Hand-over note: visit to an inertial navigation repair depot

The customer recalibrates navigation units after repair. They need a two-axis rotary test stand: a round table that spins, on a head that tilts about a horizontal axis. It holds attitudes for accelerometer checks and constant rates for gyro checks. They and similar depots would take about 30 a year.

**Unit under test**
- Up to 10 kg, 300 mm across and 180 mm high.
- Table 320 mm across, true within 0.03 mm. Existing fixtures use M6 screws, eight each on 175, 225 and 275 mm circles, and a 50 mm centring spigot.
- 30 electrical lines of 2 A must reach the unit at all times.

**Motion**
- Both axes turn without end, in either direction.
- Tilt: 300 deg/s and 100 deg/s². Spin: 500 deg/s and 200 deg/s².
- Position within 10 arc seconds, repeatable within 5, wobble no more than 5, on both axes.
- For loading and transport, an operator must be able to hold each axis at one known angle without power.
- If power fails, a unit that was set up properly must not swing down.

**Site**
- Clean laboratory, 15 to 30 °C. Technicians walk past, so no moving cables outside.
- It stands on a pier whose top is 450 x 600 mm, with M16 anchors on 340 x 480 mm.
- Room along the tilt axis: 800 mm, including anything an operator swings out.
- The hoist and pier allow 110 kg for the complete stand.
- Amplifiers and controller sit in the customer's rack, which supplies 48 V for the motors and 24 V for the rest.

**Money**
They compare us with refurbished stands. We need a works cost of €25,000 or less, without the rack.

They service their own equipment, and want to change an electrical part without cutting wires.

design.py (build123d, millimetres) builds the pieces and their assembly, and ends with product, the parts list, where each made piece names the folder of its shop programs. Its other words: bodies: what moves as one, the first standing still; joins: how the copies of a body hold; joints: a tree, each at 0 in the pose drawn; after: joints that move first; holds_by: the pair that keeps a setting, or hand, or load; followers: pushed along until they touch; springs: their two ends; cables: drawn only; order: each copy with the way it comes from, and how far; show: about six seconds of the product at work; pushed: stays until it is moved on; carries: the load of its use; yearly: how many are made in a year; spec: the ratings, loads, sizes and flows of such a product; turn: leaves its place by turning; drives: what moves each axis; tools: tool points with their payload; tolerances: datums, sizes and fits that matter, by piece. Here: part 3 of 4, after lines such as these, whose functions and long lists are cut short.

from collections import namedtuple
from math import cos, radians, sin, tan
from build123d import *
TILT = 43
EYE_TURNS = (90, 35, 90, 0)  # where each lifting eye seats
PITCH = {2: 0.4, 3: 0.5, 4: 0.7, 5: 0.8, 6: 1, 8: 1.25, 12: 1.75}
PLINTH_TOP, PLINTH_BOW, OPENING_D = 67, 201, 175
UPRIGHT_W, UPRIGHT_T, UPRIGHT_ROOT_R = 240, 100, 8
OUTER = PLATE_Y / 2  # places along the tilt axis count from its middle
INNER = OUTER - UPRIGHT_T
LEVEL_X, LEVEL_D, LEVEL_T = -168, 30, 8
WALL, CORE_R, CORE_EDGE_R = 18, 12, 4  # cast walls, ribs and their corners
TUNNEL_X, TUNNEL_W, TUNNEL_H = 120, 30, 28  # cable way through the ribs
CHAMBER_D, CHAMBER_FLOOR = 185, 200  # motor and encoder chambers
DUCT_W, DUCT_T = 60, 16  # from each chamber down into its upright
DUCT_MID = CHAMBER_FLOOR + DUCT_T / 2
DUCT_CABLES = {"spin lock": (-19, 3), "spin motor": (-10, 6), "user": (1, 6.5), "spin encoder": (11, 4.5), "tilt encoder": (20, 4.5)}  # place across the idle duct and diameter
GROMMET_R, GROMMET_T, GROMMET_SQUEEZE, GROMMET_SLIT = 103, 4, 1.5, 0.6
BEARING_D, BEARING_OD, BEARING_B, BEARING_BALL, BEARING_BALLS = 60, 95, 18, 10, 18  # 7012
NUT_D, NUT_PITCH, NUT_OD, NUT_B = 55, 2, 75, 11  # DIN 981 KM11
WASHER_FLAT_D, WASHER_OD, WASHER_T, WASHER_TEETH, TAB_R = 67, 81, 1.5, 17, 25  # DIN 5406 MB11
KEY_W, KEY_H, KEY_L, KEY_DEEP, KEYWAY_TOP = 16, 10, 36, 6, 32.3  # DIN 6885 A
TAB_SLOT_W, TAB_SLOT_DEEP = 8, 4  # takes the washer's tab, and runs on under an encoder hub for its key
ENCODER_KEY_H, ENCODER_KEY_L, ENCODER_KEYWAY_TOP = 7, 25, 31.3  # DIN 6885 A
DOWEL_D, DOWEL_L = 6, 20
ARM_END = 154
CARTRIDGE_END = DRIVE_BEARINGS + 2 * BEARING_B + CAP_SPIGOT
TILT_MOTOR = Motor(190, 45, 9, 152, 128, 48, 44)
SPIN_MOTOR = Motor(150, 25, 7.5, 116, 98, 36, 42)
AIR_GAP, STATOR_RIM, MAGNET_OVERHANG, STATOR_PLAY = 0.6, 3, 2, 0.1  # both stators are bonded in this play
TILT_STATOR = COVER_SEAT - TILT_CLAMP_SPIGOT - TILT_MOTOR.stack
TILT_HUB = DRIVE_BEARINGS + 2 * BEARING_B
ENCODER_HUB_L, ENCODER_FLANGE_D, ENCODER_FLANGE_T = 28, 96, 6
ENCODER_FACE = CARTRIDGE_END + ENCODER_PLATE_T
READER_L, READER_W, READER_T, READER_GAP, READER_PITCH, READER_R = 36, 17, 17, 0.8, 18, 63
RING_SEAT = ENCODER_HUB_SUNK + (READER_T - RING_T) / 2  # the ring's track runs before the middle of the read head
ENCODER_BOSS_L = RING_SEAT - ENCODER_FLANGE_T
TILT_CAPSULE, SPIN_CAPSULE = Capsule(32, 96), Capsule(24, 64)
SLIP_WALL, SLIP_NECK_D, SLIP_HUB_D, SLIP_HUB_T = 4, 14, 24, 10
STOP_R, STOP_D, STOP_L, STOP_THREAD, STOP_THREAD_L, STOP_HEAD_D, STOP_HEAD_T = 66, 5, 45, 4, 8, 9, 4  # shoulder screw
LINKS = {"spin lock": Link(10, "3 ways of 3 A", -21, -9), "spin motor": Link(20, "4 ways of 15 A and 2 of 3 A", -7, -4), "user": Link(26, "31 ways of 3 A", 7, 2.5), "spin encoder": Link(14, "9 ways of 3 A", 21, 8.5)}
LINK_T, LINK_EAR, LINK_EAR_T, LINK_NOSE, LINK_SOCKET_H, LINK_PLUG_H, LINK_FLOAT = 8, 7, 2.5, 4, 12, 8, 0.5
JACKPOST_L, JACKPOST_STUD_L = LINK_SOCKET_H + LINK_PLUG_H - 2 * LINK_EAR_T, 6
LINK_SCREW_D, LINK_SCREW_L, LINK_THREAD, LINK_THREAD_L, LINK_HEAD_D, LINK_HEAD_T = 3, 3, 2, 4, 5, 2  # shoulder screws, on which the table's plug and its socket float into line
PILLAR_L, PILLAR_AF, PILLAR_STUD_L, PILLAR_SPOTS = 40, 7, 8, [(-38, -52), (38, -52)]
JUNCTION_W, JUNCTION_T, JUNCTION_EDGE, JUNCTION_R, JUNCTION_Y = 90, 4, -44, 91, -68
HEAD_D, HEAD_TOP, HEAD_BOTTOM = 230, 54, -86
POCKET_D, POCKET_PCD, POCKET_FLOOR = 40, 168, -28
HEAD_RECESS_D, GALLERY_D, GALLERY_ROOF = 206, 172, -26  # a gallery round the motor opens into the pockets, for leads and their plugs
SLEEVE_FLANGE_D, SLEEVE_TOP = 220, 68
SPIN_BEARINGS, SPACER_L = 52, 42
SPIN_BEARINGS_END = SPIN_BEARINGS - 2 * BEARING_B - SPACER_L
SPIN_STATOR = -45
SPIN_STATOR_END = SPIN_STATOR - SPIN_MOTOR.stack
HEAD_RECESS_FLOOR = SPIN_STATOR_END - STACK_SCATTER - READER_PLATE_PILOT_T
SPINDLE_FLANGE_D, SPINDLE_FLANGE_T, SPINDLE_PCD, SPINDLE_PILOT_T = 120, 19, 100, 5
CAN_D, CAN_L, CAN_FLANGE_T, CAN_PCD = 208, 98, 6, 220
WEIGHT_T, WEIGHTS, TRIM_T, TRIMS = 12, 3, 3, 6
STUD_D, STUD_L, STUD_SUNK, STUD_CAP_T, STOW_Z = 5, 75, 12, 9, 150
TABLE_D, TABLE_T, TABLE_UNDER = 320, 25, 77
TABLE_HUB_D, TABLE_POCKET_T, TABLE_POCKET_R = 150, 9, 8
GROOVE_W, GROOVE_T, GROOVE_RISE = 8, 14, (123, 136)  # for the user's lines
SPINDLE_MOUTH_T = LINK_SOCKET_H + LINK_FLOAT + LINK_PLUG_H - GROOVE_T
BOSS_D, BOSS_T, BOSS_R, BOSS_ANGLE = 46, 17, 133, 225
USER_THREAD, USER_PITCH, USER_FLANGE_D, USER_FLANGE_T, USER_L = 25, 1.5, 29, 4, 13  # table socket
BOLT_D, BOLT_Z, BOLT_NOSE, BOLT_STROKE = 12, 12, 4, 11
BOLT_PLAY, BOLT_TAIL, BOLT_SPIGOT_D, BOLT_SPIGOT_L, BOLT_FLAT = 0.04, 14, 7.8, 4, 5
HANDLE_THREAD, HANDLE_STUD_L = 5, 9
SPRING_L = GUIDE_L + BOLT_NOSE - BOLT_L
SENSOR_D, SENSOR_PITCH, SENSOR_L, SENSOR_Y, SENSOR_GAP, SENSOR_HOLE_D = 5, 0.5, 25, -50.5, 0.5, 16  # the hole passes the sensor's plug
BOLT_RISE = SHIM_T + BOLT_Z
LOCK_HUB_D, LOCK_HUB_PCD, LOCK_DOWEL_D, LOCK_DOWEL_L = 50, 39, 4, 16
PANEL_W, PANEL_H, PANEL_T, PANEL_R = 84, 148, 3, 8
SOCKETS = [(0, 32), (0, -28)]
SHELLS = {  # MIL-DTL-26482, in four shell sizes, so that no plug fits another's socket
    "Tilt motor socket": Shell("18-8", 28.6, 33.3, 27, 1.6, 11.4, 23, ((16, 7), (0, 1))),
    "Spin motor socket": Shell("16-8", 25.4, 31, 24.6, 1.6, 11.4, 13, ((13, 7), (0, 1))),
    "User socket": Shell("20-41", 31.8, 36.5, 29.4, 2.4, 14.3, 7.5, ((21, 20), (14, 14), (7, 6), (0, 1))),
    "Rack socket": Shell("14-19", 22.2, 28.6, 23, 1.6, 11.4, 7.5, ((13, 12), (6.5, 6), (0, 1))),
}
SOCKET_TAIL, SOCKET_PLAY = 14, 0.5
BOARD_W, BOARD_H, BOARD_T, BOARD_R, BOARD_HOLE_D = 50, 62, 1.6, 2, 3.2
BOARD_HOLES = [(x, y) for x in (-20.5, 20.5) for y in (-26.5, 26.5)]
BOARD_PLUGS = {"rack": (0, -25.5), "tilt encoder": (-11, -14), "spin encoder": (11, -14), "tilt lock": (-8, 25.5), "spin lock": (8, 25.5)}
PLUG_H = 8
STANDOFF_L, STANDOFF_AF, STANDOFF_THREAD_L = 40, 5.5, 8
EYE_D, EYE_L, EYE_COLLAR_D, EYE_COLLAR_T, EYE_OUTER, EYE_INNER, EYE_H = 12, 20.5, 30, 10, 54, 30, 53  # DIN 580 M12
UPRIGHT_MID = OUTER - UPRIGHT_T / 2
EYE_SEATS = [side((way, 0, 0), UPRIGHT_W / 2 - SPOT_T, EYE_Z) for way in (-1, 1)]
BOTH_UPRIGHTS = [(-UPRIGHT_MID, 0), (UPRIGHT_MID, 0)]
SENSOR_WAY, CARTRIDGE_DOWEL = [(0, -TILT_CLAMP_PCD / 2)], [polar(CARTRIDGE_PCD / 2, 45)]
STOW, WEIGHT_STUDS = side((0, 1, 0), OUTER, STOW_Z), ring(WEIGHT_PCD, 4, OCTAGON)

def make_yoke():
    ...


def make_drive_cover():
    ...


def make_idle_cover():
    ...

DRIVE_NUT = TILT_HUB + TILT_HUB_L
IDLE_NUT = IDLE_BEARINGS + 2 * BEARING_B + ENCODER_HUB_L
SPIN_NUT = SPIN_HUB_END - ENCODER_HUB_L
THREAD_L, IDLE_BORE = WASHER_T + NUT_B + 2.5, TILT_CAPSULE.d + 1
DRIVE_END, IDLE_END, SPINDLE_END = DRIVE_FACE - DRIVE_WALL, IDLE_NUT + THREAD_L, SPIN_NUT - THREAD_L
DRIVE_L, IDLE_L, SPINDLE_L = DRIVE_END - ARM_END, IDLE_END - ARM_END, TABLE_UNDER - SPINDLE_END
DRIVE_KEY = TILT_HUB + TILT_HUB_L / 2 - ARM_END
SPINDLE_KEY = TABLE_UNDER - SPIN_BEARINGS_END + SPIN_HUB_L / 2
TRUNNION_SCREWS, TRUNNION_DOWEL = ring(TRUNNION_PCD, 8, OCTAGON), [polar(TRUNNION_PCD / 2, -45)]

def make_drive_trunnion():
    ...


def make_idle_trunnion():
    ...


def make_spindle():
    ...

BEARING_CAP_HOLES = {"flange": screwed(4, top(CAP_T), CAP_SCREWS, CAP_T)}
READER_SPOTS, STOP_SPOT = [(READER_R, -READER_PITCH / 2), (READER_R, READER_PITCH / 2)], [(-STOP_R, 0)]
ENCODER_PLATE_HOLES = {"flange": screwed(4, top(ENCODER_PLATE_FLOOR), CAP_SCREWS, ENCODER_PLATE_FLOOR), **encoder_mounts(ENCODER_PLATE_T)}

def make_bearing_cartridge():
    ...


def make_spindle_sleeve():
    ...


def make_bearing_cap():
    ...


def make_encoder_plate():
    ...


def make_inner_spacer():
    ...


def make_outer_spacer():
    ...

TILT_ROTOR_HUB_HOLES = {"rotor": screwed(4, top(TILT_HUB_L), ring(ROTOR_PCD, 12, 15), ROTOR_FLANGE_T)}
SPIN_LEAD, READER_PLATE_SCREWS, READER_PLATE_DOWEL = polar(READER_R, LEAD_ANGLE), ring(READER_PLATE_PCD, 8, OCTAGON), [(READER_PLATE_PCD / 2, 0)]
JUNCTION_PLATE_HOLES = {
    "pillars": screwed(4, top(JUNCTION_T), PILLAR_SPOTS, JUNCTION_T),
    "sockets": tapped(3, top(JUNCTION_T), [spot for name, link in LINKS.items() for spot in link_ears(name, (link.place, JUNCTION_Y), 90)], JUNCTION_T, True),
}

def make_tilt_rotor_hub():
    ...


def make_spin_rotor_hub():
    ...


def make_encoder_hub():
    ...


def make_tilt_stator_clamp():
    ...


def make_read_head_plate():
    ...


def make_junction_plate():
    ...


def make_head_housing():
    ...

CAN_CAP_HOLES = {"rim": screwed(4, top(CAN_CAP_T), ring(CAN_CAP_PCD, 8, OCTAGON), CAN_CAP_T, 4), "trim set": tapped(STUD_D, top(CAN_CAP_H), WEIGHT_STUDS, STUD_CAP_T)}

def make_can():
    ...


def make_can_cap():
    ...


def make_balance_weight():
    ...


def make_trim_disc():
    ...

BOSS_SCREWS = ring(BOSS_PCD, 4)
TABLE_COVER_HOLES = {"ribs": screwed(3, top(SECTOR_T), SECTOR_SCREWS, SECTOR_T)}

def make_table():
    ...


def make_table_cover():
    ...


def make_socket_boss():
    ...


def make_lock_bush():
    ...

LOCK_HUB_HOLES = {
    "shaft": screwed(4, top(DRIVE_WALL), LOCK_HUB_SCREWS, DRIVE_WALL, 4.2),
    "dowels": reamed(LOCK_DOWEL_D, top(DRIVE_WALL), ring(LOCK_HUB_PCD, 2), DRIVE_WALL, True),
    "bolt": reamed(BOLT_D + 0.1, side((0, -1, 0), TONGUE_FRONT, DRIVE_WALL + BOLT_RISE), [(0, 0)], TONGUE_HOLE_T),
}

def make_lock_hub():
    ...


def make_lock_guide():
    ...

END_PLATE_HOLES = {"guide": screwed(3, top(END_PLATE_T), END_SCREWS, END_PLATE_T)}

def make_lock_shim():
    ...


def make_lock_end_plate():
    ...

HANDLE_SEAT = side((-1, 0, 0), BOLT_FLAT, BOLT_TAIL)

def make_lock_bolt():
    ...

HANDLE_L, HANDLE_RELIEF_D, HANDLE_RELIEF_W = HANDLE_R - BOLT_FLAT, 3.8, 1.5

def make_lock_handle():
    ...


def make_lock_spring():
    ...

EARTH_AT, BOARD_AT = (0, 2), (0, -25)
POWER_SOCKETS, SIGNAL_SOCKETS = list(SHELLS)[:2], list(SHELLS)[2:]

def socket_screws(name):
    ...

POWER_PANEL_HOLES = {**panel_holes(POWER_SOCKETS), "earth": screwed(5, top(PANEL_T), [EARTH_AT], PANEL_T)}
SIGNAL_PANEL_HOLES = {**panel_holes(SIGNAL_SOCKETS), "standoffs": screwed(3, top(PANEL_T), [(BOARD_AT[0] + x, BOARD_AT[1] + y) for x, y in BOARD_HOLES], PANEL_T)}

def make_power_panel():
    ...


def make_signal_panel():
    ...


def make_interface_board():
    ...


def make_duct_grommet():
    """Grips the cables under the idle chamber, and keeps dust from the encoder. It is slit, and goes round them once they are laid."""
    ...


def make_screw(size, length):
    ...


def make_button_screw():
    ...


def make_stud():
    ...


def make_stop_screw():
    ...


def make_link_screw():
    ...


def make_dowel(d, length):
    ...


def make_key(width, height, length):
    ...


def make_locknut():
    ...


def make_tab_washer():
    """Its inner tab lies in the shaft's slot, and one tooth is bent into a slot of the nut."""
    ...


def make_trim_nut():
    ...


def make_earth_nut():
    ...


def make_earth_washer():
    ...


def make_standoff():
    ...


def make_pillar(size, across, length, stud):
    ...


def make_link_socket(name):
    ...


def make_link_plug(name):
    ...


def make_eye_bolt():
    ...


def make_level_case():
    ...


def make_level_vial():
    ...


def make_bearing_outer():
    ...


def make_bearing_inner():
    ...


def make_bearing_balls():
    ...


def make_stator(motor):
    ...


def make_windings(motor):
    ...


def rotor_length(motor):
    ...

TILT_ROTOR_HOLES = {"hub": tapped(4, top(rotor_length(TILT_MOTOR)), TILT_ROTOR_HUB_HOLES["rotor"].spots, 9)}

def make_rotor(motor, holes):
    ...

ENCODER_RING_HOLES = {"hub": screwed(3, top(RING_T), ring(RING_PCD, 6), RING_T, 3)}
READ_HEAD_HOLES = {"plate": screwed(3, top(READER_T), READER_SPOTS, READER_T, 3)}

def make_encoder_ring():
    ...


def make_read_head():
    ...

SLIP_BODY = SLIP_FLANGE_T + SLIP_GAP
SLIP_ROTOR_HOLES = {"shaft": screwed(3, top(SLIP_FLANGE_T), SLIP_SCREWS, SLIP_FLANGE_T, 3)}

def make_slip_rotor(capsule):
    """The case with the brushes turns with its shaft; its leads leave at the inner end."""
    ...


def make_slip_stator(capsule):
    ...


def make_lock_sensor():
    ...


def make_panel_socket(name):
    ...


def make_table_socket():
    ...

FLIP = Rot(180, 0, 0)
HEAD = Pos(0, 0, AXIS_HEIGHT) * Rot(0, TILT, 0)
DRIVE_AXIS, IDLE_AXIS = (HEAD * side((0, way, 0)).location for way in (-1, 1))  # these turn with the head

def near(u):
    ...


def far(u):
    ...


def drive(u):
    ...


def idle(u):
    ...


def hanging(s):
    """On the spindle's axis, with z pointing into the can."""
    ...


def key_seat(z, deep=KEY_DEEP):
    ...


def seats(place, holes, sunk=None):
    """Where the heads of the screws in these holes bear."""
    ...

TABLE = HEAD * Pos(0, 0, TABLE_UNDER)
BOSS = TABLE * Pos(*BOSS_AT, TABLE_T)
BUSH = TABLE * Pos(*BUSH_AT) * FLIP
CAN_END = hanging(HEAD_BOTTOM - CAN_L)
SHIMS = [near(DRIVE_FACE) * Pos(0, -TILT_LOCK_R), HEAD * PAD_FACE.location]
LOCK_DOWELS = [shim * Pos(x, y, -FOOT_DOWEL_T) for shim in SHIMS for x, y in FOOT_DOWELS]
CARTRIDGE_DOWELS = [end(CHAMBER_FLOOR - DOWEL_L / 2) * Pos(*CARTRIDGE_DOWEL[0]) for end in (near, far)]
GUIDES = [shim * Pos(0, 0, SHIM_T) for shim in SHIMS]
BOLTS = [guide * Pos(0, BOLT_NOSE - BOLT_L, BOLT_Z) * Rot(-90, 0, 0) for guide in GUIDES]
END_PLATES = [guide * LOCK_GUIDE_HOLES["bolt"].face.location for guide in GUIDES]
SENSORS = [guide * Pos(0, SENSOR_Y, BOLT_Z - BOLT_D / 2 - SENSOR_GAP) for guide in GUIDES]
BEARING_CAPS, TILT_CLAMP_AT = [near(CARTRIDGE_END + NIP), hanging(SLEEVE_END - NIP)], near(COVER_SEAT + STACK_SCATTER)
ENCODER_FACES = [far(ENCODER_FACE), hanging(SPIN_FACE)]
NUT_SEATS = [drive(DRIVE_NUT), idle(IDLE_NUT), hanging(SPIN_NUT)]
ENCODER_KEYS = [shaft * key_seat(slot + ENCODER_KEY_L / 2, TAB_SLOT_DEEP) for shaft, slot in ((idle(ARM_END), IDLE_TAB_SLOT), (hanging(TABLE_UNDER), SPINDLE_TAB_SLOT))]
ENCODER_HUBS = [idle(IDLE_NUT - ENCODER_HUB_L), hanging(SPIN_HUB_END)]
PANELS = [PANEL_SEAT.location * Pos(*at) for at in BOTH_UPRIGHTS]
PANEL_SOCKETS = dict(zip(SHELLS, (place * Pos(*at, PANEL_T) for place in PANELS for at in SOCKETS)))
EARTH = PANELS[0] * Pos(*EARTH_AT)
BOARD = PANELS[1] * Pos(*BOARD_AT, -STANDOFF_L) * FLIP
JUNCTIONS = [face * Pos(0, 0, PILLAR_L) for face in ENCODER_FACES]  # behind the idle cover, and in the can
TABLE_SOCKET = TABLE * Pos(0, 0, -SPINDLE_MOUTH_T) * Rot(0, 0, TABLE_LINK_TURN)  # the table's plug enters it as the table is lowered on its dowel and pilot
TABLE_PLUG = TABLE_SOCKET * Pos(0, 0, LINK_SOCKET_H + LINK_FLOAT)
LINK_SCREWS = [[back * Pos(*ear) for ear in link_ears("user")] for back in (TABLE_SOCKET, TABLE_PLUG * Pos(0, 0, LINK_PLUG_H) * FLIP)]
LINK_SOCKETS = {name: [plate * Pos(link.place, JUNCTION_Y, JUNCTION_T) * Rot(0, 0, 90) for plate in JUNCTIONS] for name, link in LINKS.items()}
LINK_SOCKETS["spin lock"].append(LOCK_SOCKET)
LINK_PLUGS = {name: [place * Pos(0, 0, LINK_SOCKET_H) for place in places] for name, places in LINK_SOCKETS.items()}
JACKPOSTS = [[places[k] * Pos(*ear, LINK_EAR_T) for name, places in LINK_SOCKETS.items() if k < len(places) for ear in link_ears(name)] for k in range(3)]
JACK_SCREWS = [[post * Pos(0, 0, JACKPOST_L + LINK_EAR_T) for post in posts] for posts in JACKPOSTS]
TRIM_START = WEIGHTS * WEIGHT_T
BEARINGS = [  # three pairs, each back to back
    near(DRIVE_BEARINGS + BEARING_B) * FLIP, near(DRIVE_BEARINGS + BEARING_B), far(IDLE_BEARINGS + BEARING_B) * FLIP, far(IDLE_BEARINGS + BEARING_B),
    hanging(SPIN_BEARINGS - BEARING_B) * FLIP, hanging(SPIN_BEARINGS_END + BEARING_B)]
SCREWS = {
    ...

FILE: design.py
    "spin cap": (4, 12, "head", seats(BEARING_CAPS[1], BEARING_CAP_HOLES["flange"])),
    "tilt rotor": (4, 12, "head", seats(drive(TILT_HUB), TILT_ROTOR_HUB_HOLES["rotor"])),
    "encoder plate": (4, 10, "yoke", seats(far(CARTRIDGE_END), ENCODER_PLATE_HOLES["flange"])),
    "power panel": (4, 10, "yoke", seats(PANELS[0], POWER_PANEL_HOLES["yoke"])),
    "signal panel": (4, 10, "yoke", seats(PANELS[1], SIGNAL_PANEL_HOLES["yoke"])),
    "can cap": (4, 10, "head", seats(CAN_END, CAN_CAP_HOLES["rim"])),
    "tilt junction": (4, 10, "yoke", seats(JUNCTIONS[0], JUNCTION_PLATE_HOLES["pillars"])),
    "spin junction": (4, 10, "head", seats(JUNCTIONS[1], JUNCTION_PLATE_HOLES["pillars"])),
    "tilt read head": (3, 20, "yoke", seats(ENCODER_FACES[0], READ_HEAD_HOLES["plate"])),
    "spin read head": (3, 20, "head", seats(ENCODER_FACES[1], READ_HEAD_HOLES["plate"])),
    "socket boss": (3, 25, "table", [BOSS * Pos(x, y, TABLE_POCKET_T - TABLE_T) * FLIP for x, y in BOSS_SCREWS]),
    "tilt ring": (3, 12, "head", seats(ENCODER_HUBS[0] * Pos(0, 0, RING_SEAT), ENCODER_RING_HOLES["hub"])),
    "spin ring": (3, 12, "table", seats(ENCODER_HUBS[1] * Pos(0, 0, RING_SEAT), ENCODER_RING_HOLES["hub"])),
    "tilt slip ring": (3, 12, "head", seats(idle(IDLE_END), SLIP_ROTOR_HOLES["shaft"])),
    "spin slip ring": (3, 12, "table", seats(hanging(SPINDLE_END), SLIP_ROTOR_HOLES["shaft"])),
    "standoffs": (3, 8, "yoke", seats(PANELS[1], SIGNAL_PANEL_HOLES["standoffs"])),
    "tilt plugs": (3, 8, "yoke", JACK_SCREWS[0]),
    "spin plugs": (3, 8, "head", JACK_SCREWS[1]),
    "lock plug": (3, 8, "yoke", JACK_SCREWS[2]),
    "board": (3, 6, "yoke", [BOARD * Pos(x, y, BOARD_T) for x, y in BOARD_HOLES]),
}
BUTTON_SCREWS = {  # the same for the button heads
    "tilt end plate": (3, 6, "yoke", seats(END_PLATES[0], END_PLATE_HOLES["guide"])),
    "spin end plate": (3, 6, "head", seats(END_PLATES[1], END_PLATE_HOLES["guide"])),
    "table cover": (3, 6, "table", seats(TABLE * FLIP, TABLE_COVER_HOLES["ribs"])),
    **{name: (3, 6, "yoke", [place * Pos(x, y, SHELLS[name].flange_t) for x, y in socket_screws(name)]) for name, place in PANEL_SOCKETS.items()},
}


def screws(size, length):
    screw = make_screw(size, length)
    return [seat * screw for d, long, _, places in SCREWS.values() if (d, long) == (size, length) for seat in places]


def copies(piece, *places):
    return [place * piece for place in places]


if __name__ == "__main__":
    assembly = Compound(children=[
        Location() * make_yoke(),  # Yoke-1
        *copies(make_eye_bolt(), *(seat.location * Pos(*at) * Rot(0, 0, turn) for (seat, at), turn in zip(((s, a) for s in EYE_SEATS for a in BOTH_UPRIGHTS[::-1]), EYE_TURNS))),  # Eye bolt
        Pos(LEVEL_X, 0, PLINTH_TOP - LEVEL_T) * make_level_case(),  # Level case-1
        Pos(LEVEL_X, 0, PLINTH_TOP - LEVEL_T + 2) * make_level_vial(),  # Level vial-1
        near(OUTER) * make_drive_cover(),  # Drive cover-1
        far(OUTER) * make_idle_cover(),  # Idle cover-1
        *copies(make_bearing_cartridge(), near(INNER), far(INNER)),  # Bearing cartridge
        *copies(make_bearing_outer(), *BEARINGS),  # Bearing outer ring
        *copies(make_bearing_balls(), *BEARINGS),  # Bearing balls
        *copies(make_bearing_inner(), *BEARINGS),  # Bearing inner ring
        *copies(make_bearing_cap(), *BEARING_CAPS),  # Bearing cap
        far(CARTRIDGE_END) * make_encoder_plate(),  # Encoder plate-1
        drive(ARM_END) * make_drive_trunnion(),  # Drive trunnion-1
        idle(ARM_END) * make_idle_trunnion(),  # Idle trunnion-1
        near(TILT_STATOR) * make_stator(TILT_MOTOR),  # Tilt stator-1
        near(TILT_STATOR) * make_windings(TILT_MOTOR),  # Tilt windings-1
        drive(TILT_STATOR - MAGNET_OVERHANG) * make_rotor(TILT_MOTOR, TILT_ROTOR_HOLES),  # Tilt rotor-1
        TILT_CLAMP_AT * make_tilt_stator_clamp(),  # Tilt stator clamp-1
        drive(TILT_HUB) * make_tilt_rotor_hub(),  # Tilt rotor hub-1
        *copies(make_key(KEY_W, KEY_H, KEY_L), drive(ARM_END) * key_seat(DRIVE_KEY), hanging(TABLE_UNDER) * key_seat(SPINDLE_KEY)),  # Key
        *copies(make_key(TAB_SLOT_W, ENCODER_KEY_H, ENCODER_KEY_L), *ENCODER_KEYS),  # Encoder key
        *copies(make_tab_washer(), *NUT_SEATS),  # Tab washer
        *copies(make_locknut(), *(seat * Pos(0, 0, WASHER_T) for seat in NUT_SEATS)),  # Locknut
        *copies(make_encoder_hub(), *ENCODER_HUBS),  # Encoder hub
        *copies(make_encoder_ring(), *(hub * Pos(0, 0, RING_SEAT) for hub in ENCODER_HUBS)),  # Encoder ring
        *copies(make_read_head(), *ENCODER_FACES),  # Read head
        idle(IDLE_END) * make_slip_rotor(TILT_CAPSULE),  # Tilt slip ring rotor-1
        far(IDLE_END) * make_slip_stator(TILT_CAPSULE),  # Tilt slip ring stator-1
        hanging(SPINDLE_END) * make_slip_rotor(SPIN_CAPSULE),  # Spin slip ring rotor-1
        hanging(SPINDLE_END) * make_slip_stator(SPIN_CAPSULE),  # Spin slip ring stator-1
        *copies(make_stop_screw(), *(face * Pos(*STOP_SPOT[0]) for face in ENCODER_FACES)),  # Stop screw
        *copies(make_pillar(4, PILLAR_AF, PILLAR_L, PILLAR_STUD_L), *(face * Pos(*at) for face in ENCODER_FACES for at in PILLAR_SPOTS)),  # Pillar
        *copies(make_junction_plate(), *JUNCTIONS),  # Junction plate
        *copies(make_link_socket("user"), *LINK_SOCKETS["user"], TABLE_SOCKET),  # User link socket
        *copies(make_link_plug("user"), *LINK_PLUGS["user"], TABLE_PLUG),  # User link plug
        *copies(make_link_screw(), *(seat for pair in LINK_SCREWS for seat in pair)),  # Link shoulder screw
        *copies(make_link_socket("spin motor"), *LINK_SOCKETS["spin motor"]),  # Motor link socket
        *copies(make_link_plug("spin motor"), *LINK_PLUGS["spin motor"]),  # Motor link plug
        *copies(make_link_socket("spin encoder"), *LINK_SOCKETS["spin encoder"]),  # Encoder link socket
        *copies(make_link_plug("spin encoder"), *LINK_PLUGS["spin encoder"]),  # Encoder link plug
        *copies(make_link_socket("spin lock"), *LINK_SOCKETS["spin lock"]),  # Lock link socket
        *copies(make_link_plug("spin lock"), *LINK_PLUGS["spin lock"]),  # Lock link plug
        *copies(make_pillar(3, STANDOFF_AF, JACKPOST_L, JACKPOST_STUD_L), *(post for posts in JACKPOSTS for post in posts)),  # Jackpost
        HEAD * make_head_housing(),  # Head housing-1
        hanging(SLEEVE_TOP) * make_spindle_sleeve(),  # Spindle sleeve-1
        hanging(TABLE_UNDER) * make_spindle(),  # Spindle-1
        hanging(SPIN_BEARINGS - BEARING_B) * make_inner_spacer(),  # Inner spacer-1
        hanging(SPIN_BEARINGS - BEARING_B) * make_outer_spacer(),  # Outer spacer-1
        hanging(SPIN_STATOR) * make_stator(SPIN_MOTOR),  # Spin stator-1
        hanging(SPIN_STATOR) * make_windings(SPIN_MOTOR),  # Spin windings-1
        hanging(SPIN_STATOR + MAGNET_OVERHANG) * make_rotor(SPIN_MOTOR, {}),  # Spin rotor-1
        hanging(SPIN_BEARINGS_END) * make_spin_rotor_hub(),  # Spin rotor hub-1
        hanging(HEAD_RECESS_FLOOR) * make_read_head_plate(),  # Read head plate-1
        hanging(HEAD_RECESS_FLOOR + LOCK_DOWEL_L / 2) * Pos(*READER_PLATE_DOWEL[0]) * make_dowel(LOCK_DOWEL_D, LOCK_DOWEL_L),  # Plate dowel-1
        hanging(HEAD_BOTTOM) * make_can(),  # Can-1
        CAN_END * make_can_cap(),  # Can cap-1

        *copies(make_stud(), *(STOW.location * Pos(*at, STUD_L - STUD_SUNK) for at in WEIGHT_STUDS)),  # Trim stud
        *copies(make_balance_weight(), *(STOW.offset(k * WEIGHT_T).location for k in range(WEIGHTS))),  # Balance weight
        *copies(make_trim_disc(), *(STOW.offset(TRIM_START + k * TRIM_T).location for k in range(TRIMS))),  # Trim disc
        *copies(make_trim_nut(), *(STOW.location * Pos(*at, TRIM_START + TRIMS * TRIM_T) for at in WEIGHT_STUDS)),  # Trim nut
        TABLE * make_table(),  # Table-1
        TABLE * FLIP * make_table_cover(),  # Table cover-1
        BOSS * make_socket_boss(),  # Socket boss-1
        BOSS * Pos(0, 0, BOSS_T - USER_FLANGE_T) * make_table_socket(),  # Table socket-1
        BUSH * make_lock_bush(),  # Lock bush-1
        *copies(make_dowel(DOWEL_D, DOWEL_L), *(axis(ARM_END - DOWEL_L / 2) * Pos(*TRUNNION_DOWEL[0]) for axis in (drive, idle)), TABLE * Pos(SPINDLE_PCD / 2, 0, -DOWEL_L / 2), *LOCK_DOWELS, *CARTRIDGE_DOWELS),  # Dowel
        drive(DRIVE_END) * make_lock_hub(),  # Lock hub-1
        *copies(make_dowel(LOCK_DOWEL_D, LOCK_DOWEL_L), *(drive(DRIVE_END - LOCK_DOWEL_L / 2) * Pos(*at) for at in LOCK_HUB_HOLES["dowels"].spots)),  # Lock hub dowel
        *copies(make_lock_shim(), *SHIMS),  # Lock shim
        *copies(make_lock_guide(), *GUIDES),  # Lock guide
        *copies(make_lock_bolt(), *BOLTS),  # Lock bolt
        *copies(make_lock_handle(), *(bolt * HANDLE_SEAT.location for bolt in BOLTS)),  # Lock handle
        *copies(make_lock_spring(), *(bolt * Pos(0, 0, -SPRING_L) for bolt in BOLTS)),  # Lock spring
        *copies(make_lock_end_plate(), *END_PLATES),  # Lock end plate
        *copies(make_lock_sensor(), *SENSORS),  # Lock sensor
        far(DUCT_MID) * Pos(0, -GROMMET_R) * Rot(-90, 0, 0) * make_duct_grommet(),  # Duct grommet-1
        PANELS[0] * make_power_panel(),  # Power panel-1
        PANELS[1] * make_signal_panel(),  # Signal panel-1
        PANEL_SOCKETS["Tilt motor socket"] * make_panel_socket("Tilt motor socket"),  # Tilt motor socket-1
        PANEL_SOCKETS["Spin motor socket"] * make_panel_socket("Spin motor socket"),  # Spin motor socket-1
        PANEL_SOCKETS["User socket"] * make_panel_socket("User socket"),  # User socket-1
        PANEL_SOCKETS["Rack socket"] * make_panel_socket("Rack socket"),  # Rack socket-1
        *copies(make_earth_nut(), EARTH * Pos(0, 0, PANEL_T), EARTH * Pos(0, 0, PANEL_T + 5.7)),  # Earth nut
        EARTH * Pos(0, 0, PANEL_T + 4.7) * make_earth_washer(),  # Earth washer-1
        *copies(make_standoff(), *(BOARD * Pos(x, y, -STANDOFF_L) for x, y in BOARD_HOLES)),  # Standoff
        BOARD * make_interface_board(),  # Interface board-1
        *screws(8, 20),  # Screw M8x20
        *screws(6, 16),  # Screw M6x16
        *screws(6, 20),  # Screw M6x20
        *screws(6, 30),  # Screw M6x30
        *screws(5, 16),  # Screw M5x16
        *screws(5, 20),  # Screw M5x20
        *screws(5, 25),  # Screw M5x25
        *screws(4, 10),  # Screw M4x10
        *screws(4, 12),  # Screw M4x12
        *screws(4, 16),  # Screw M4x16
        *screws(4, 20),  # Screw M4x20
        *screws(3, 6),  # Screw M3x6
        *screws(3, 8),  # Screw M3x8
        *screws(3, 12),  # Screw M3x12
        *screws(3, 20),  # Screw M3x20
        *screws(3, 25),  # Screw M3x25
        *copies(make_button_screw(), *(seat for *_, places in BUTTON_SCREWS.values() for seat in places)),  # Button screw M3x6
    ])


# ================================================================ product
PAINT, STEEL, BRIGHT = "#c3c7cc paint", "ground steel", "aluminium"
ALU, SHEET, C45, CRMO, INOX = "aluminium 6061-T6", "aluminium 5052-H32", "steel C45", "alloy steel 42CrMo4", "stainless steel 304"
MADE = {
    "Yoke": ("aluminium A356", PAINT), "Head housing": (ALU, PAINT), "Drive cover": (ALU, PAINT), "Idle cover": (ALU, PAINT),
    "Drive trunnion": (CRMO, STEEL), "Idle trunnion": (CRMO, STEEL), "Spindle": (CRMO, STEEL),
    "Bearing cartridge": (C45, "zinc steel"), "Spindle sleeve": (C45, "zinc steel"), "Bearing cap": (C45, "blackened steel"), "Inner spacer": (C45, STEEL), "Outer spacer": (C45, STEEL),
    "Tilt rotor hub": (C45, "blackened steel"), "Spin rotor hub": (C45, "blackened steel"), "Encoder hub": (C45, "blackened steel"),
    "Encoder plate": (ALU, BRIGHT), "Tilt stator clamp": (ALU, BRIGHT), "Read head plate": (ALU, BRIGHT),
    "Can": (ALU, BRIGHT), "Can cap": (ALU, BRIGHT), "Balance weight": ("mild steel S235", "zinc steel"), "Trim disc": ("mild steel S235", "zinc steel"),
    "Table": (ALU, BRIGHT), "Socket boss": (ALU, BRIGHT), "Lock bush": (C45, "zinc steel"), "Lock hub": (C45, "zinc steel"),
    "Lock guide": (INOX, "stainless steel"), "Lock shim": (INOX, "stainless steel"), "Lock end plate": (INOX, "stainless steel"),
    "Lock bolt": ("stainless steel 420", STEEL), "Lock handle": ("stainless steel 420", "stainless steel"), "Lock spring": (INOX, "stainless steel"),
    "Power panel": (SHEET, BRIGHT), "Signal panel": (SHEET, BRIGHT), "Junction plate": (SHEET, BRIGHT), "Table cover": (SHEET, BRIGHT), "Interface board": ("FR4", "green"), "Duct grommet": ("rubber EPDM", "black rubber"),
}
BEARING = "sealed angular contact ball bearing 7012 AC P4, 60 x 95 x 18, matched back to back"
TILT_UNIT = "frameless torque motor 190 x 45, bore 128, 28 N m, 60 N m peak, 48 V 7 A, with thermistor"
SPIN_UNIT = "frameless torque motor 150 x 25, bore 98, 9 N m, 25 N m peak, 48 V 5 A, with thermistor"
ENCODER = "absolute optical angle encoder, ring 100 x 80 and read head, 26 bit BiSS-C, 5 V 0.25 A"
TILT_SLIP = "flanged capsule slip ring 32 x 96, 48 ways: 4 x 15 A and 44 x 2 A, gold on gold"
SPIN_SLIP = "flanged capsule slip ring 24 x 64, 30 ways of 2 A, gold on gold"
LEVEL = "circular spirit level 30 x 8"
LINK_NAMES = {name: f"{name.split()[-1].capitalize()} link" for name in LINKS}


def unit(name, material, finish, grams, *threads):
    return {"bought": name, "material": material, "finish": finish, "grams": grams, **({"threads": list(threads)} if threads else {})}


def thread(male, d, pitch, start, end, at=(0, 0)):
    return {"male": male, "d": d, "pitch": pitch, "from": [*at, start], "to": [*at, end]}


def pillar(size, length, stud, grams):
    return unit(f"male-female hexagon standoff M{size} x {length:g} + {stud}, brass", "brass", "brass", grams, thread(True, size, PITCH[size], -stud, 0), thread(False, size, PITCH[size], length, length - STANDOFF_THREAD_L))


BOUGHT = {
    "Eye bolt": unit("eye bolt DIN580 M12, 340 kg, stainless A2", INOX, "stainless steel", 163, thread(True, EYE_D, PITCH[EYE_D], -EYE_L, 0)),
    "Level case": unit(LEVEL, ALU, "black anodised aluminium", 8), "Level vial": unit(LEVEL, "acrylic", "#d8dcd2 plastic", 3),
    "Bearing outer ring": unit(BEARING, "bearing steel", STEEL, 185), "Bearing balls": unit(BEARING, "bearing steel", "steel", 80), "Bearing inner ring": unit(BEARING, "bearing steel", STEEL, 145),
    "Tilt stator": unit(TILT_UNIT, "laminated silicon steel", "steel", 3200), "Tilt windings": unit(TILT_UNIT, "copper, potted", "copper", 900),
    "Tilt rotor": unit(TILT_UNIT, "steel ring with neodymium magnets", "nickel", 1800, *(thread(False, 4, PITCH[4], rotor_length(TILT_MOTOR), rotor_length(TILT_MOTOR) - TILT_ROTOR_HOLES["hub"].depth, at) for at in TILT_ROTOR_HOLES["hub"].spots)),
    "Spin stator": unit(SPIN_UNIT, "laminated silicon steel", "steel", 877), "Spin windings": unit(SPIN_UNIT, "copper, potted", "copper", 710), "Spin rotor": unit(SPIN_UNIT, "steel ring with neodymium magnets", "nickel", 603),
    "Key": unit("parallel key DIN6885 A 16 x 10 x 36, steel C45", C45, "steel", 41),
    "Encoder key": unit("parallel key DIN6885 A 8 x 7 x 25, steel C45", C45, "steel", 10.24),
    "Locknut": unit("bearing locknut DIN981 KM11, M55 x 2", C45, "blackened steel", 160, thread(False, NUT_D, NUT_PITCH, 0, NUT_B)),
    "Tab washer": unit("tab washer DIN5406 MB11", "steel", "steel", 22),
    "Encoder ring": unit(ENCODER, "stainless steel", "stainless steel", 200), "Read head": unit(ENCODER, "aluminium", "black anodised aluminium", 20),
    "Tilt slip ring rotor": unit(TILT_SLIP, "aluminium", "black anodised aluminium", 160), "Tilt slip ring stator": unit(TILT_SLIP, "aluminium", "gold", 170),
    "Spin slip ring rotor": unit(SPIN_SLIP, "aluminium", "black anodised aluminium", 90), "Spin slip ring stator": unit(SPIN_SLIP, "aluminium", "gold", 60),
    "Stop screw": unit("socket shoulder screw 5 x 45, thread M4 x 8", "steel", "blackened steel", 9, thread(True, STOP_THREAD, PITCH[STOP_THREAD], -STOP_THREAD_L, 0)),
    "Link shoulder screw": unit("socket shoulder screw 3 x 3, thread M2 x 4", "stainless steel", "stainless steel", 0.5, thread(True, LINK_THREAD, PITCH[LINK_THREAD], -LINK_THREAD_L, 0)),
    "Table socket": unit("circular socket, 32 contacts of 2 A, keyed, M25 x 1.5", "brass, nickel plated", "nickel", 30, thread(True, USER_THREAD, USER_PITCH, USER_FLANGE_T - USER_L, 0)),
    "Lock sensor": unit("inductive proximity sensor M5 x 0.5, flush, 0.8 mm, PNP, 24 V 10 mA", "stainless steel", "stainless steel", 4, thread(True, SENSOR_D, SENSOR_PITCH, -SENSOR_L, 0)),
    **{name: unit(f"flange socket MIL-DTL-26482 {shell.insert}, crimp contacts of {shell.amps} A, keyed", "aluminium", "nickel", round(1.2 * shell.d)) for name, shell in SHELLS.items()},
    **{f"{LINK_NAMES[name]} {half}": unit(f"keyed rectangular micro {half}, {link.ways}, potted on its lead", "aluminium", "nickel", round(link.width / 4)) for name, link in LINKS.items() for half in ("socket", "plug")},
    "Jackpost": pillar(3, JACKPOST_L, JACKPOST_STUD_L, 3), "Pillar": pillar(4, PILLAR_L, PILLAR_STUD_L, 14),
    "Standoff": unit("brass board pillar M3 x 40, tapped at both ends", "brass", "brass", 8, thread(False, 3, PITCH[3], 0, STANDOFF_THREAD_L), thread(False, 3, PITCH[3], STANDOFF_L, STANDOFF_L - STANDOFF_THREAD_L)),
    "Dowel": {"bought": f"ISO2338 {DOWEL_D}x{DOWEL_L}"}, **{name: {"bought": f"ISO2338 {LOCK_DOWEL_D}x{LOCK_DOWEL_L}"} for name in ("Lock hub dowel", "Plate dowel")},
    "Earth nut": {"bought": "ISO4032 M5"}, "Earth washer": {"bought": "ISO7089 M5"},
    "Trim stud": {"bought": f"ROD M{STUD_D}x{STUD_L}", "finish": "stainless steel"}, "Trim nut": {"bought": f"ISO7040 M{STUD_D}", "finish": "stainless steel"},
    "Button screw M3x6": {"bought": "ISO7380 M3x6", "finish": "stainless steel"},
    **{f"Screw M{d}x{long}": {"bought": f"ISO4762 M{d}x{long}", "finish": "stainless steel"} for d, long, _, _ in SCREWS.values()},
}
PIECES = {name: {"folder": name.lower().replace(" ", "_"), "material": material, "finish": finish} for name, (material, finish) in MADE.items()}
for shaft, nut in (("Drive trunnion", DRIVE_NUT - ARM_END), ("Idle trunnion", IDLE_NUT - ARM_END), ("Spindle", TABLE_UNDER - SPIN_NUT)):
    PIECES[shaft]["threads"] = [thread(True, NUT_D, NUT_PITCH, nut + THREAD_L, nut - 1)]
PIECES["Lock handle"]["threads"] = [thread(True, HANDLE_THREAD, PITCH[HANDLE_THREAD], -HANDLE_STUD_L, -HANDLE_RELIEF_W)]
PIECES["Lock bolt"]["threads"] = [{"male": False, "d": HANDLE_THREAD, "pitch": PITCH[HANDLE_THREAD], "from": [-BOLT_FLAT, 0, BOLT_TAIL], "to": [BOLT_D / 2, 0, BOLT_TAIL]}]


def screw_names(group):
    """The copies of one group of screws."""
    table, kind = (SCREWS, "Screw") if group in SCREWS else (BUTTON_SCREWS, "Button screw")
    d, long, _, places = table[group]
    before = sum(len(table[other][3]) for other in list(table)[:list(table).index(group)] if table[other][:2] == (d, long))
    return [f"{kind} M{d}x{long}-{before + k + 1}" for k in range(len(places))]


def screws_of(body):
    return [name for group, (_, _, owner, _) in (SCREWS | BUTTON_SCREWS).items() if owner == body for name in screw_names(group)]


def numbered(name, first, last):
    return [f"{name}-{k}" for k in range(first, last + 1)]


def links(half, k):
    return [f"{name} {half}-{k}" for name in LINK_NAMES.values()]


def bearing(k):
    return [f"Bearing {part}-{k}" for part in ("outer ring", "balls", "inner ring")]


def point(place, x=0, y=0, z=0):
    return [round(v, 3) for v in (place * Pos(x, y, z)).position]


def way(place, x=0, y=0, z=1):
    return [round(v, 6) for v in ((place * Pos(x, y, z)).position - place.position).normalized()]


def put(names, place, travel, towards=(0, 0, 1)):
    """A step of assembly: these copies come in against the z of place."""
    return {"put": [names] if isinstance(names, str) else names, "from": way(place, *towards), "travel": travel}


def fasten(group, beside=0):
    """beside: the length of a wall that the screws pass on their way."""
    _, long, _, places = (SCREWS | BUTTON_SCREWS)[group]
    return put(screw_names(group), places[0], long + 10 + beside)


def group(name, first, *steps):
    return {"group": name, "steps": [{"put": [first] if isinstance(first, str) else first}, *steps]}


def lock_steps(k, axis):
    """Bore, cam and notches get lithium grease with MoS2. The sensor's plug goes through the hole under the shim."""
    guide, rear = GUIDES[k - 1], END_PLATES[k - 1]
    return [group(f"{axis} lock", f"Lock guide-{k}", put(f"Lock bolt-{k}", rear, 90), put(f"Lock handle-{k}", guide, 30, (-1, 0, 0)), put(f"Lock spring-{k}", rear, 35),
                  put(f"Lock end plate-{k}", rear, 15), fasten(f"{axis} end plate"), put(f"Lock sensor-{k}", guide * FLIP, 15)),
            put([f"Dowel-{2 * k + 2}", f"Dowel-{2 * k + 3}"], guide, 20), put(f"Lock shim-{k}", guide, 15), put(f"@{axis} lock", guide, 30), fasten(f"{axis} lock")]


def locknut_steps(k, out):
    return [put(f"Tab washer-{k}", out, 55), put(f"Locknut-{k}", out, 55)]


def feedback_steps(k, axis, out):
    """Encoder and locknut on the end of a shaft."""
    return [put(f"Encoder key-{k}", out, 50), group(f"{axis} ring", f"Encoder hub-{k}", put(f"Encoder ring-{k}", out, 20), fasten(f"{axis} ring")), put(f"@{axis} ring", out, 60),
            *locknut_steps(k + 1, out), put(f"Read head-{k}", out, 60), fasten(f"{axis} read head")]


def slip_ring_steps(k, axis, out, capsule):
    """The sockets on its inner leads go ahead of it through the shaft."""
    name = axis.capitalize()
    return [put([f"{name} slip ring rotor-1", f"{name} slip ring stator-1"], out, capsule.length + 30), fasten(f"{axis} slip ring"), put(f"Stop screw-{k}", out, 70)]


def junction_steps(k, axis, out):
    return [put(numbered("Pillar", 2 * k - 1, 2 * k), out, 60), put(f"Junction plate-{k}", out, 30), fasten(f"{axis} junction"),
            put(links("socket", k), out, 25), put(numbered("Jackpost", 8 * k - 7, 8 * k), out, 25), put(links("plug", k), out, 20), fasten(f"{axis} plugs")]


OUT_NEAR, OUT_FAR, BELOW = near(0), far(0), hanging(0)
# Can, covers and panels go on only when the leads behind them are laid and plugged.
ORDER = [
    group("spin rotor", "Spin rotor hub-1", put("Spin rotor-1", HEAD, 55)),
    group("spindle", "Spindle-1", put("Dowel-3", HEAD, 20)),
    group("spindle unit", "Spindle sleeve-1", put(bearing(5), BELOW, 90), put(["Inner spacer-1", "Outer spacer-1"], BELOW, 75), put(bearing(6), BELOW, 30), put("Bearing cap-2", BELOW, 15), fasten("spin cap"),
          put("@spindle", HEAD, 210), {"put": ["Key-2"], "path": [[round(7 * v, 3) for v in way(BELOW, 1, 0, 0)], [round(85 * v, 3) for v in way(BELOW)]]}, put("@spin rotor", BELOW, 100)),
    group("head", "Head housing-1", put(["Dowel-1"], DRIVE_AXIS, 20), put(["Dowel-2"], IDLE_AXIS, 20), put("Plate dowel-1", BELOW, 30), *lock_steps(2, "spin"),
          put(["Spin stator-1", "Spin windings-1"], BELOW, 60), put("@spindle unit", HEAD, 180), fasten("sleeve"), put("Read head plate-1", BELOW, 60), fasten("read head plate"),
          *feedback_steps(2, "spin", BELOW), *slip_ring_steps(2, "spin", BELOW, SPIN_CAPSULE), put("User link socket-3", HEAD, 30), put(numbered("Link shoulder screw", 1, 2), HEAD, 20)),
    group("drive bearings", "Bearing cartridge-1", put(bearing(1), OUT_NEAR, 50), put(bearing(2), OUT_NEAR, 30), put("Bearing cap-1", OUT_NEAR, 15), fasten("drive cap")),
    group("idle bearings", "Bearing cartridge-2", put(bearing(3), OUT_FAR, 50), put(bearing(4), OUT_FAR, 30)),
    group("tilt rotor", "Tilt rotor hub-1", put("Tilt rotor-1", OUT_FAR, 65), fasten("tilt rotor")),
    group("drive cover", "Drive cover-1", *lock_steps(1, "tilt")),
    group("table", "Table-1", put("Socket boss-1", HEAD, 15), fasten("socket boss"), put("Table socket-1", HEAD, 25), put("User link plug-3", BELOW, 25), put(numbered("Link shoulder screw", 3, 4), BELOW, 20),
          put("Lock bush-1", BELOW, 15), fasten("lock bush"), put("Table cover-1", BELOW, 15), fasten("table cover")),
    group("power panel", "Power panel-1", put([f"{name}-1" for name in POWER_SOCKETS], PANELS[0], 25), *map(fasten, POWER_SOCKETS), fasten("earth"),
          put("Earth nut-1", EARTH, 25), put("Earth washer-1", EARTH, 25), put("Earth nut-2", EARTH, 25)),
    group("signal panel", "Signal panel-1", put([f"{name}-1" for name in SIGNAL_SOCKETS], PANELS[1], 25), *map(fasten, SIGNAL_SOCKETS),
          put(numbered("Standoff", 1, 4), BOARD, 25), fasten("standoffs"), put("Interface board-1", BOARD, 15), fasten("board")),
    {"put": ["Yoke-1"]}, put("Dowel-8", OUT_NEAR, 90), put("Dowel-9", OUT_FAR, 90),
    put("@head", Location(), 400),
    put("Drive trunnion-1", OUT_NEAR, 135), fasten("drive trunnion"), put("Idle trunnion-1", OUT_FAR, 135), fasten("idle trunnion"),
    put("@drive bearings", OUT_NEAR, 160), fasten("drive cartridge"), put("@idle bearings", OUT_FAR, 110), fasten("idle cartridge"),
    {"put": ["Key-1"], "path": [[round(7 * v, 3) for v in way(DRIVE_AXIS, 1, 0, 0)], [0, -110, 0]]},
    put(["Tilt stator-1", "Tilt windings-1"], OUT_NEAR, 120), put("Tilt stator clamp-1", OUT_NEAR, 60), fasten("tilt clamp"), put("@tilt rotor", OUT_NEAR, 115), *locknut_steps(1, OUT_NEAR),
    put("Lock link socket-3", OUT_NEAR, 25), put(numbered("Jackpost", 17, 18), OUT_NEAR, 25),
    put("Encoder plate-1", OUT_FAR, 70), fasten("encoder plate"), *feedback_steps(1, "tilt", OUT_FAR), {"put": ["Duct grommet-1"], "path": [[0, 0, 20], [0, UPRIGHT_T, 0]]},
    *slip_ring_steps(1, "tilt", OUT_FAR, TILT_CAPSULE), *junction_steps(1, "tilt", OUT_FAR), *junction_steps(2, "spin", BELOW),
    put("Can-1", BELOW, 85), fasten("can", CAN_L), put("Can cap-1", BELOW, 20), fasten("can cap"),
    put("Lock link plug-3", OUT_NEAR, 20), fasten("lock plug"), put("@drive cover", OUT_NEAR, 60), fasten("drive cover"),  # the sensor's lead is long enough to be plugged with the cover held aside
    put(["Lock hub dowel-1", "Lock hub dowel-2"], OUT_NEAR, 30), put("Lock hub-1", OUT_NEAR, 45), fasten("lock hub"), put("Idle cover-1", OUT_FAR, 70), fasten("idle cover"),
    put("@power panel", PANELS[0], 30), fasten("power panel"), put("@signal panel", PANELS[1], 60), fasten("signal panel"),
    put("@table", HEAD, 150), fasten("table"),
    put(["Eye bolt-1", "Eye bolt-2"], EYE_SEATS[0].location, 30), put(["Eye bolt-3", "Eye bolt-4"], EYE_SEATS[1].location, 30),
    put(["Level case-1", "Level vial-1"], Location(), 20),
    put(numbered("Trim stud", 1, 4), OUT_FAR, 20), *(put(disc, OUT_FAR, STUD_L) for disc in numbered("Balance weight", 1, WEIGHTS) + numbered("Trim disc", 1, TRIMS)), put(numbered("Trim nut", 1, 4), OUT_FAR, 20),
]

BODIES = {
    "yoke": ["Yoke-1"],
    "head": ["Head housing-1", "Drive trunnion-1", "Idle trunnion-1", "Dowel-1", "Dowel-2", *numbered("Bearing inner ring", 1, 4), "Tilt rotor-1", "Tilt rotor hub-1", "Key-1", *numbered("Tab washer", 1, 2), *numbered("Locknut", 1, 2),
             "Lock hub-1", "Lock hub dowel-1", "Lock hub dowel-2", "Encoder key-1", "Encoder hub-1", "Encoder ring-1", "Tilt slip ring rotor-1", "Spindle sleeve-1", *bearing(5)[:2], *bearing(6)[:2], "Outer spacer-1", "Bearing cap-2",
             "Spin stator-1", "Spin windings-1", "Read head plate-1", "Plate dowel-1", "Read head-2", "Spin slip ring stator-1", "Stop screw-2", "Can-1", "Can cap-1",
             *numbered("Pillar", 3, 4), "Junction plate-2", *links("socket", 2), *links("plug", 2), *numbered("Jackpost", 9, 16),
             "Dowel-6", "Dowel-7", "Lock shim-2", "Lock guide-2", "Lock end plate-2", "Lock spring-2", "Lock sensor-2", *screws_of("head")],
    "table": ["Table-1", "Spindle-1", "Dowel-3", "Bearing inner ring-5", "Bearing inner ring-6", "Inner spacer-1", "Spin rotor-1", "Spin rotor hub-1", "Key-2", "Encoder key-2", "Encoder hub-2", "Encoder ring-2", "Tab washer-3", "Locknut-3",
              "Spin slip ring rotor-1", "User link socket-3", "User link plug-3", *numbered("Link shoulder screw", 1, 4), "Socket boss-1", "Table socket-1", "Table cover-1", "Lock bush-1", *screws_of("table")],
    "tilt bolt": ["Lock bolt-1", "Lock handle-1"],
    "spin bolt": ["Lock bolt-2", "Lock handle-2"],
}
LOCKS = [(1, "tilt", "yoke", {"tilt": -TILT}), (2, "spin", "head", {"spin": 180})]


def at(body, place, x, y, z, *heading):
    """A cable's point and heading in the frame of place."""
    return [body, point(place, x, y, z), way(place, *heading)]


def cable(d, finish, *points):
    return {"d": d, "finish": finish, "through": list(points)}


def to_link(name, k):
    """Into the back of a plug."""
    return at(("yoke", "head", "yoke")[k], LINK_PLUGS[name][k], 0, 0, LINK_PLUG_H, 0, 0, -1)


def from_link(name, k):
    """Out of the back of a socket."""
    return at(("yoke", "head", "yoke")[k], LINK_SOCKETS[name][k], 0, 0, 0, 0, 0, -1)


def from_slip_ring(name, k, lane):
    """From the stem of a slip ring, in a half turn, to its plug on the junction plate."""
    body, face, place = ("yoke", "head")[k], ENCODER_FACES[k], LINKS[name].place
    stem = ENCODER_HUB_L + THREAD_L + SLIP_BODY + SLIP_HUB_T - (ENCODER_BOSS_L - 1)
    return [at(body, face, lane, 0, stem, 0, 0, 1), at(body, face, (lane + place) / 2, JUNCTION_Y / 2, PLUG_BACK + 28, place - lane, JUNCTION_Y, 0), to_link(name, k)]


def through_head(name):
    """From its socket in the can, up the gallery and along the far arm to the tilt slip ring."""
    x, rise = LINKS[name].lane, GALLERY_D / 2 + 7
    return [from_link(name, 1), at("head", HEAD, x, rise, HEAD_RECESS_FLOOR - 6, 0, 0, 1), at("head", HEAD, x, rise, POCKET_FLOOR, 0, 0, 1),
            at("head", HEAD, x, rise - POCKET_FLOOR, 0, 0, 1, 0), at("head", HEAD, x, IDLE_END - TILT_CAPSULE.length, 0, 0, 1, 0)]


def into_duct(name):
    x = DUCT_CABLES[name][0]
    return [at("yoke", OUT_FAR, x, GROMMET_T - GROMMET_R - 2, DUCT_MID, 0, -1, 0), at("yoke", OUT_FAR, x, -125, DUCT_MID, 0, -1, 0)]


def down_far_upright(name):
    """From its socket behind the idle cover, under the encoder and through the duct."""
    return [from_link(name, 0), at("yoke", OUT_FAR, DUCT_CABLES[name][0], -79.5, DUCT_MID + 21.5, 0, 0, -1), *into_duct(name)]


def under_plinth(start, offset):
    """Down one upright, through the ribs' tunnels and up into the other; start is -1 at the near one."""
    x, low, high = TUNNEL_X + offset, TUNNEL_H / 2, PLINTH_TOP - 10
    return [at("yoke", FLOOR, 50, start * UPRIGHT_MID, high, 0, 0, -1), at("yoke", FLOOR, x - 32, start * UPRIGHT_MID, low + 4, 1, 0, -0.2), at("yoke", FLOOR, x, start * (INNER + WALL), low, 0, -start, 0),
            at("yoke", FLOOR, x, -start * (INNER + WALL), low, 0, -start, 0), at("yoke", FLOOR, x - 32, -start * UPRIGHT_MID, low + 4, -1, 0, 0.2), at("yoke", FLOOR, 50, -start * UPRIGHT_MID, high, 0, 0, 1)]


def to_socket(name):
    return at("yoke", PANEL_SOCKETS[name], 0, 0, -SOCKET_TAIL, 0, 0, 1)


def to_plug(name, rising=-1):
    x, y = BOARD_PLUGS[name]
    return [at("yoke", BOARD, x, y + 24 * rising, PLUG_H + 26, 0, -rising, 0), at("yoke", BOARD, x, y, PLUG_H, 0, 0, -1)]


FLOOR, SPINDLE_AXIS, GROOVE = Location(), hanging(TABLE_UNDER), TABLE * Rot(0, 0, BOSS_ANGLE)
CAN_ROOM, PLUG_BACK = ENCODER_FACES[1], PILLAR_L + JUNCTION_T + LINK_SOCKET_H + LINK_PLUG_H
GROOVE_MID = GROOVE_T - LINK_PLUG_H / 2
SENSOR_END = BOLT_RISE - BOLT_D / 2 - SENSOR_GAP - SENSOR_L
WINDING_R = (TILT_MOTOR.od + TILT_MOTOR.gap_d) / 4
# The amplifiers, the controller and the stop button stand in their own rack. The stop button brakes both axes; then a contactor cuts the 48 V,
# and its resting contacts short the windings through resistors, as they do when the mains fails. The trimmed head stays where it stops, so neither axis has a brake.
# 48 V 20 A, rack: tilt amplifier (7 A, 15 A peak) - Tilt motor socket - tilt motor and its thermistor, 4 x 0.75 mm2 + 2.
#                  spin amplifier (4.5 A, 12 A peak) - Spin motor socket - motor link - tilt slip ring's 15 A ways - motor link - spin motor and its thermistor, 4 x 0.5 mm2 + 2.
# 24 V 0.5 A, rack: Rack socket - interface board, fused - lock links - both lock sensors, whose outputs return to the controller.
#                  A sensor only says that its bolt is drawn. A thrown bolt forbids moves, and the amplifier goes on holding;
#                  the axis counts as locked, and loses its torque, only when its absolute encoder also reads the lock's angle.
# 5 V 1 A, interface board: both read heads, 0.25 A each, the spin one over the encoder links; their BiSS pairs pass over the board to the Rack socket.
# User, 30 ways of 2 A: User socket - user link - tilt slip ring - user link - spin slip ring - user link - table socket.
# Earth: stud on the power panel - both motor sockets - one 15 A way to the head.
# The yoke's leads are threaded with bare crimp contacts, which are clicked into the panels' sockets and the board's plugs afterwards.
# A wire that is thinner than its contact's barrel takes is crimped in a reducing sleeve: the tilt motor's four cores in their size 12 contacts, and both thermistors' leads.
# The cables have ties and service loops behind the panels and covers, and the table's is bedded in silicone in its groove; only their shortest runs are given
CABLES = [
    cable(6.5, "grey plastic", at("table", GROOVE, GROOVE_RISE[1], 0, TABLE_T + BOSS_T - USER_L, 0, 0, -1), at("table", GROOVE, GROOVE_RISE[1] - 21, 0, GROOVE_MID - 2, -1, 0, 0),  # user: in the table
          at("table", GROOVE, LINK_T / 2, 0, GROOVE_MID, -1, 0, 0)),
    cable(6.5, "grey plastic", at("table", SPINDLE_AXIS, 0, 0, SPINDLE_MOUTH_T, 0, 0, 1), at("table", SPINDLE_AXIS, 0, 0, SPINDLE_L - SPIN_CAPSULE.length, 0, 0, 1)),  # user: down the spindle
    cable(6.5, "grey plastic", *from_slip_ring("user", 1, 0)),
    cable(6, "orange plastic", at("head", BELOW, *SPIN_LEAD, SPIN_MOTOR.overhang - SPIN_STATOR_END, 0, 0, 1), at("head", CAN_ROOM, *SPIN_LEAD, PLUG_BACK - 4, 0, 0, 1),  # spin motor
          at("head", CAN_ROOM, -29, -52, PLUG_BACK + 25, 1.4, -1, 0), to_link("spin motor", 1)),
    cable(4.5, "black plastic", at("head", CAN_ROOM, READER_R, -READER_L / 2 - 5, READER_T / 2, 0, -1, 0), at("head", CAN_ROOM, READER_R, -46, 32, 0, 0, 1),  # spin encoder
          at("head", CAN_ROOM, READER_R, -46, PLUG_BACK - 4, 0, 0, 1), at("head", CAN_ROOM, 42, -57, PLUG_BACK + 21, -1.9, -1, 0), to_link("spin encoder", 1)),
    cable(3, "black plastic", at("head", SHIMS[1], 0, SENSOR_Y, SENSOR_END, 0, 0, -1), at("head", HEAD, -94, 0, POCKET_FLOOR + 6, 0, 0, -1), at("head", CAN_ROOM, -94, 0, 0, 0, 0, 1),  # spin lock
          at("head", CAN_ROOM, -80, -42, 58, 0.3, -0.6, 1), at("head", CAN_ROOM, -44, -68, PLUG_BACK + 16, 1, -0.2, 0), to_link("spin lock", 1)),
    *(cable(DUCT_CABLES[name][1], colour, *run) for name, colour, onward in (  # each lead of the tilt slip ring: in the head, behind the idle cover, and on through the yoke
        ("user", "grey plastic", [to_socket("User socket")]), ("spin motor", "orange plastic", [*under_plinth(1, 5), to_socket("Spin motor socket")]),
        ("spin encoder", "black plastic", to_plug("spin encoder")), ("spin lock", "black plastic", to_plug("spin lock")))
      for run in (through_head(name), from_slip_ring(name, 0, LINKS[name].lane), down_far_upright(name) + onward)),
    cable(7, "orange plastic", at("yoke", OUT_NEAR, -12, -WINDING_R, TILT_STATOR - TILT_MOTOR.overhang - 3, 0, -1, 0), at("yoke", OUT_NEAR, -12, -125, DUCT_MID, 0, -1, 0), to_socket("Tilt motor socket")),  # tilt motor
    cable(4.5, "black plastic", at("yoke", ENCODER_FACES[0], READER_R, -READER_L / 2 - 5, READER_T / 2, 0, -1, 0), at("yoke", OUT_FAR, 52, -58, ENCODER_FACE + 8, -0.8, -1, -0.1),  # tilt encoder
          at("yoke", OUT_FAR, 30, -79, ENCODER_FACE - 4, -0.8, -0.8, -0.8), *into_duct("tilt encoder"), *to_plug("tilt encoder")),
    cable(3, "black plastic", at("yoke", SHIMS[0], 0, SENSOR_Y, SENSOR_END, 0, 0, -1), at("yoke", OUT_NEAR, 18, -76, DRIVE_END - 24, 1, 0.4, 0), at("yoke", OUT_NEAR, 58, -56, DRIVE_END - 18, 1, -0.3, 0.3),  # tilt lock, with its service loop
          at("yoke", OUT_NEAR, 58, -80, DRIVE_END - 8, -1, -0.7, 0), at("yoke", OUT_NEAR, 12, -99.5, DRIVE_END - 8, -1, -0.1, 0), to_link("spin lock", 2)),
    cable(3, "black plastic", from_link("spin lock", 2), at("yoke", OUT_NEAR, *SENSOR_WAY[0], CHAMBER_FLOOR + DUCT_T, 0, 0, -1), at("yoke", OUT_NEAR, 0, -112, DUCT_MID - 2, 0, -1, 0),
          *under_plinth(-1, -5)[:-1], *to_plug("tilt lock", 1)),
    cable(5, "black plastic", at("yoke", BOARD, *BOARD_PLUGS["rack"], PLUG_H, 0, 0, 1), at("yoke", BOARD, -8, -42, PLUG_H + 18, -0.4, -1, 0), at("yoke", BOARD, -16, -59, 7, 0, 0, -1),  # board to the panel
          at("yoke", BOARD, -10, -40, -12, 0.3, 1, 0), at("yoke", BOARD, -3, -20, -12, 0.25, 1, 0), to_socket("Rack socket")),
    *(cable(2.5, "#9bb52c plastic", at("yoke", EARTH, 0, 0, -5, 0, 0, -1), at("yoke", PANELS[0], 6, (SOCKETS[k][1] + EARTH_AT[1]) / 2, -27, 0, 1 - 2 * k, 0),  # earth
            at("yoke", PANEL_SOCKETS[name], 8, 0, -SOCKET_TAIL, 0, 0, 1)) for k, name in enumerate(POWER_SOCKETS)),
]

product = {
    "name": "Two-axis position and rate table",
    "yearly": 30,
    "pieces": {**PIECES, **BOUGHT},
    "bodies": BODIES,
    "joins": [
        *([f"Bearing inner ring-{k + 1}", shaft, "press"] for k, shaft in enumerate(["Drive trunnion-1"] * 2 + ["Idle trunnion-1"] * 2 + ["Spindle-1"] * 2)),
        # The outer rings are only a light push in their bores: caps clamp the drive pair and the spindle's, and the idle pair slides with heat
        *([f"Bearing outer ring-{k + 1}", bore, "press"] for k, bore in enumerate(["Bearing cartridge-1"] * 2 + ["Bearing cartridge-2"] * 2 + ["Spindle sleeve-1"] * 2)),
        ["Dowel-1", "Head housing-1", "press"], ["Dowel-2", "Head housing-1", "press"], ["Dowel-3", "Spindle-1", "press"],
        ["Dowel-4", "Drive cover-1", "press"], ["Dowel-5", "Drive cover-1", "press"], ["Dowel-6", "Head housing-1", "press"], ["Dowel-7", "Head housing-1", "press"],
        ["Lock hub dowel-1", "Drive trunnion-1", "press"], ["Lock hub dowel-2", "Drive trunnion-1", "press"],
        ["Dowel-8", "Yoke-1", "press"], ["Dowel-9", "Yoke-1", "press"], ["Plate dowel-1", "Head housing-1", "press"],
        ["Drive trunnion-1", "Head housing-1", "press"], ["Idle trunnion-1", "Head housing-1", "press"],
        ["Tilt stator-1", "Yoke-1", "glue"], ["Spin stator-1", "Head housing-1", "glue"], ["Spin rotor-1", "Spin rotor hub-1", "glue"], ["Level case-1", "Yoke-1", "glue"],
        ["Duct grommet-1", "Yoke-1", "press"],
    ],
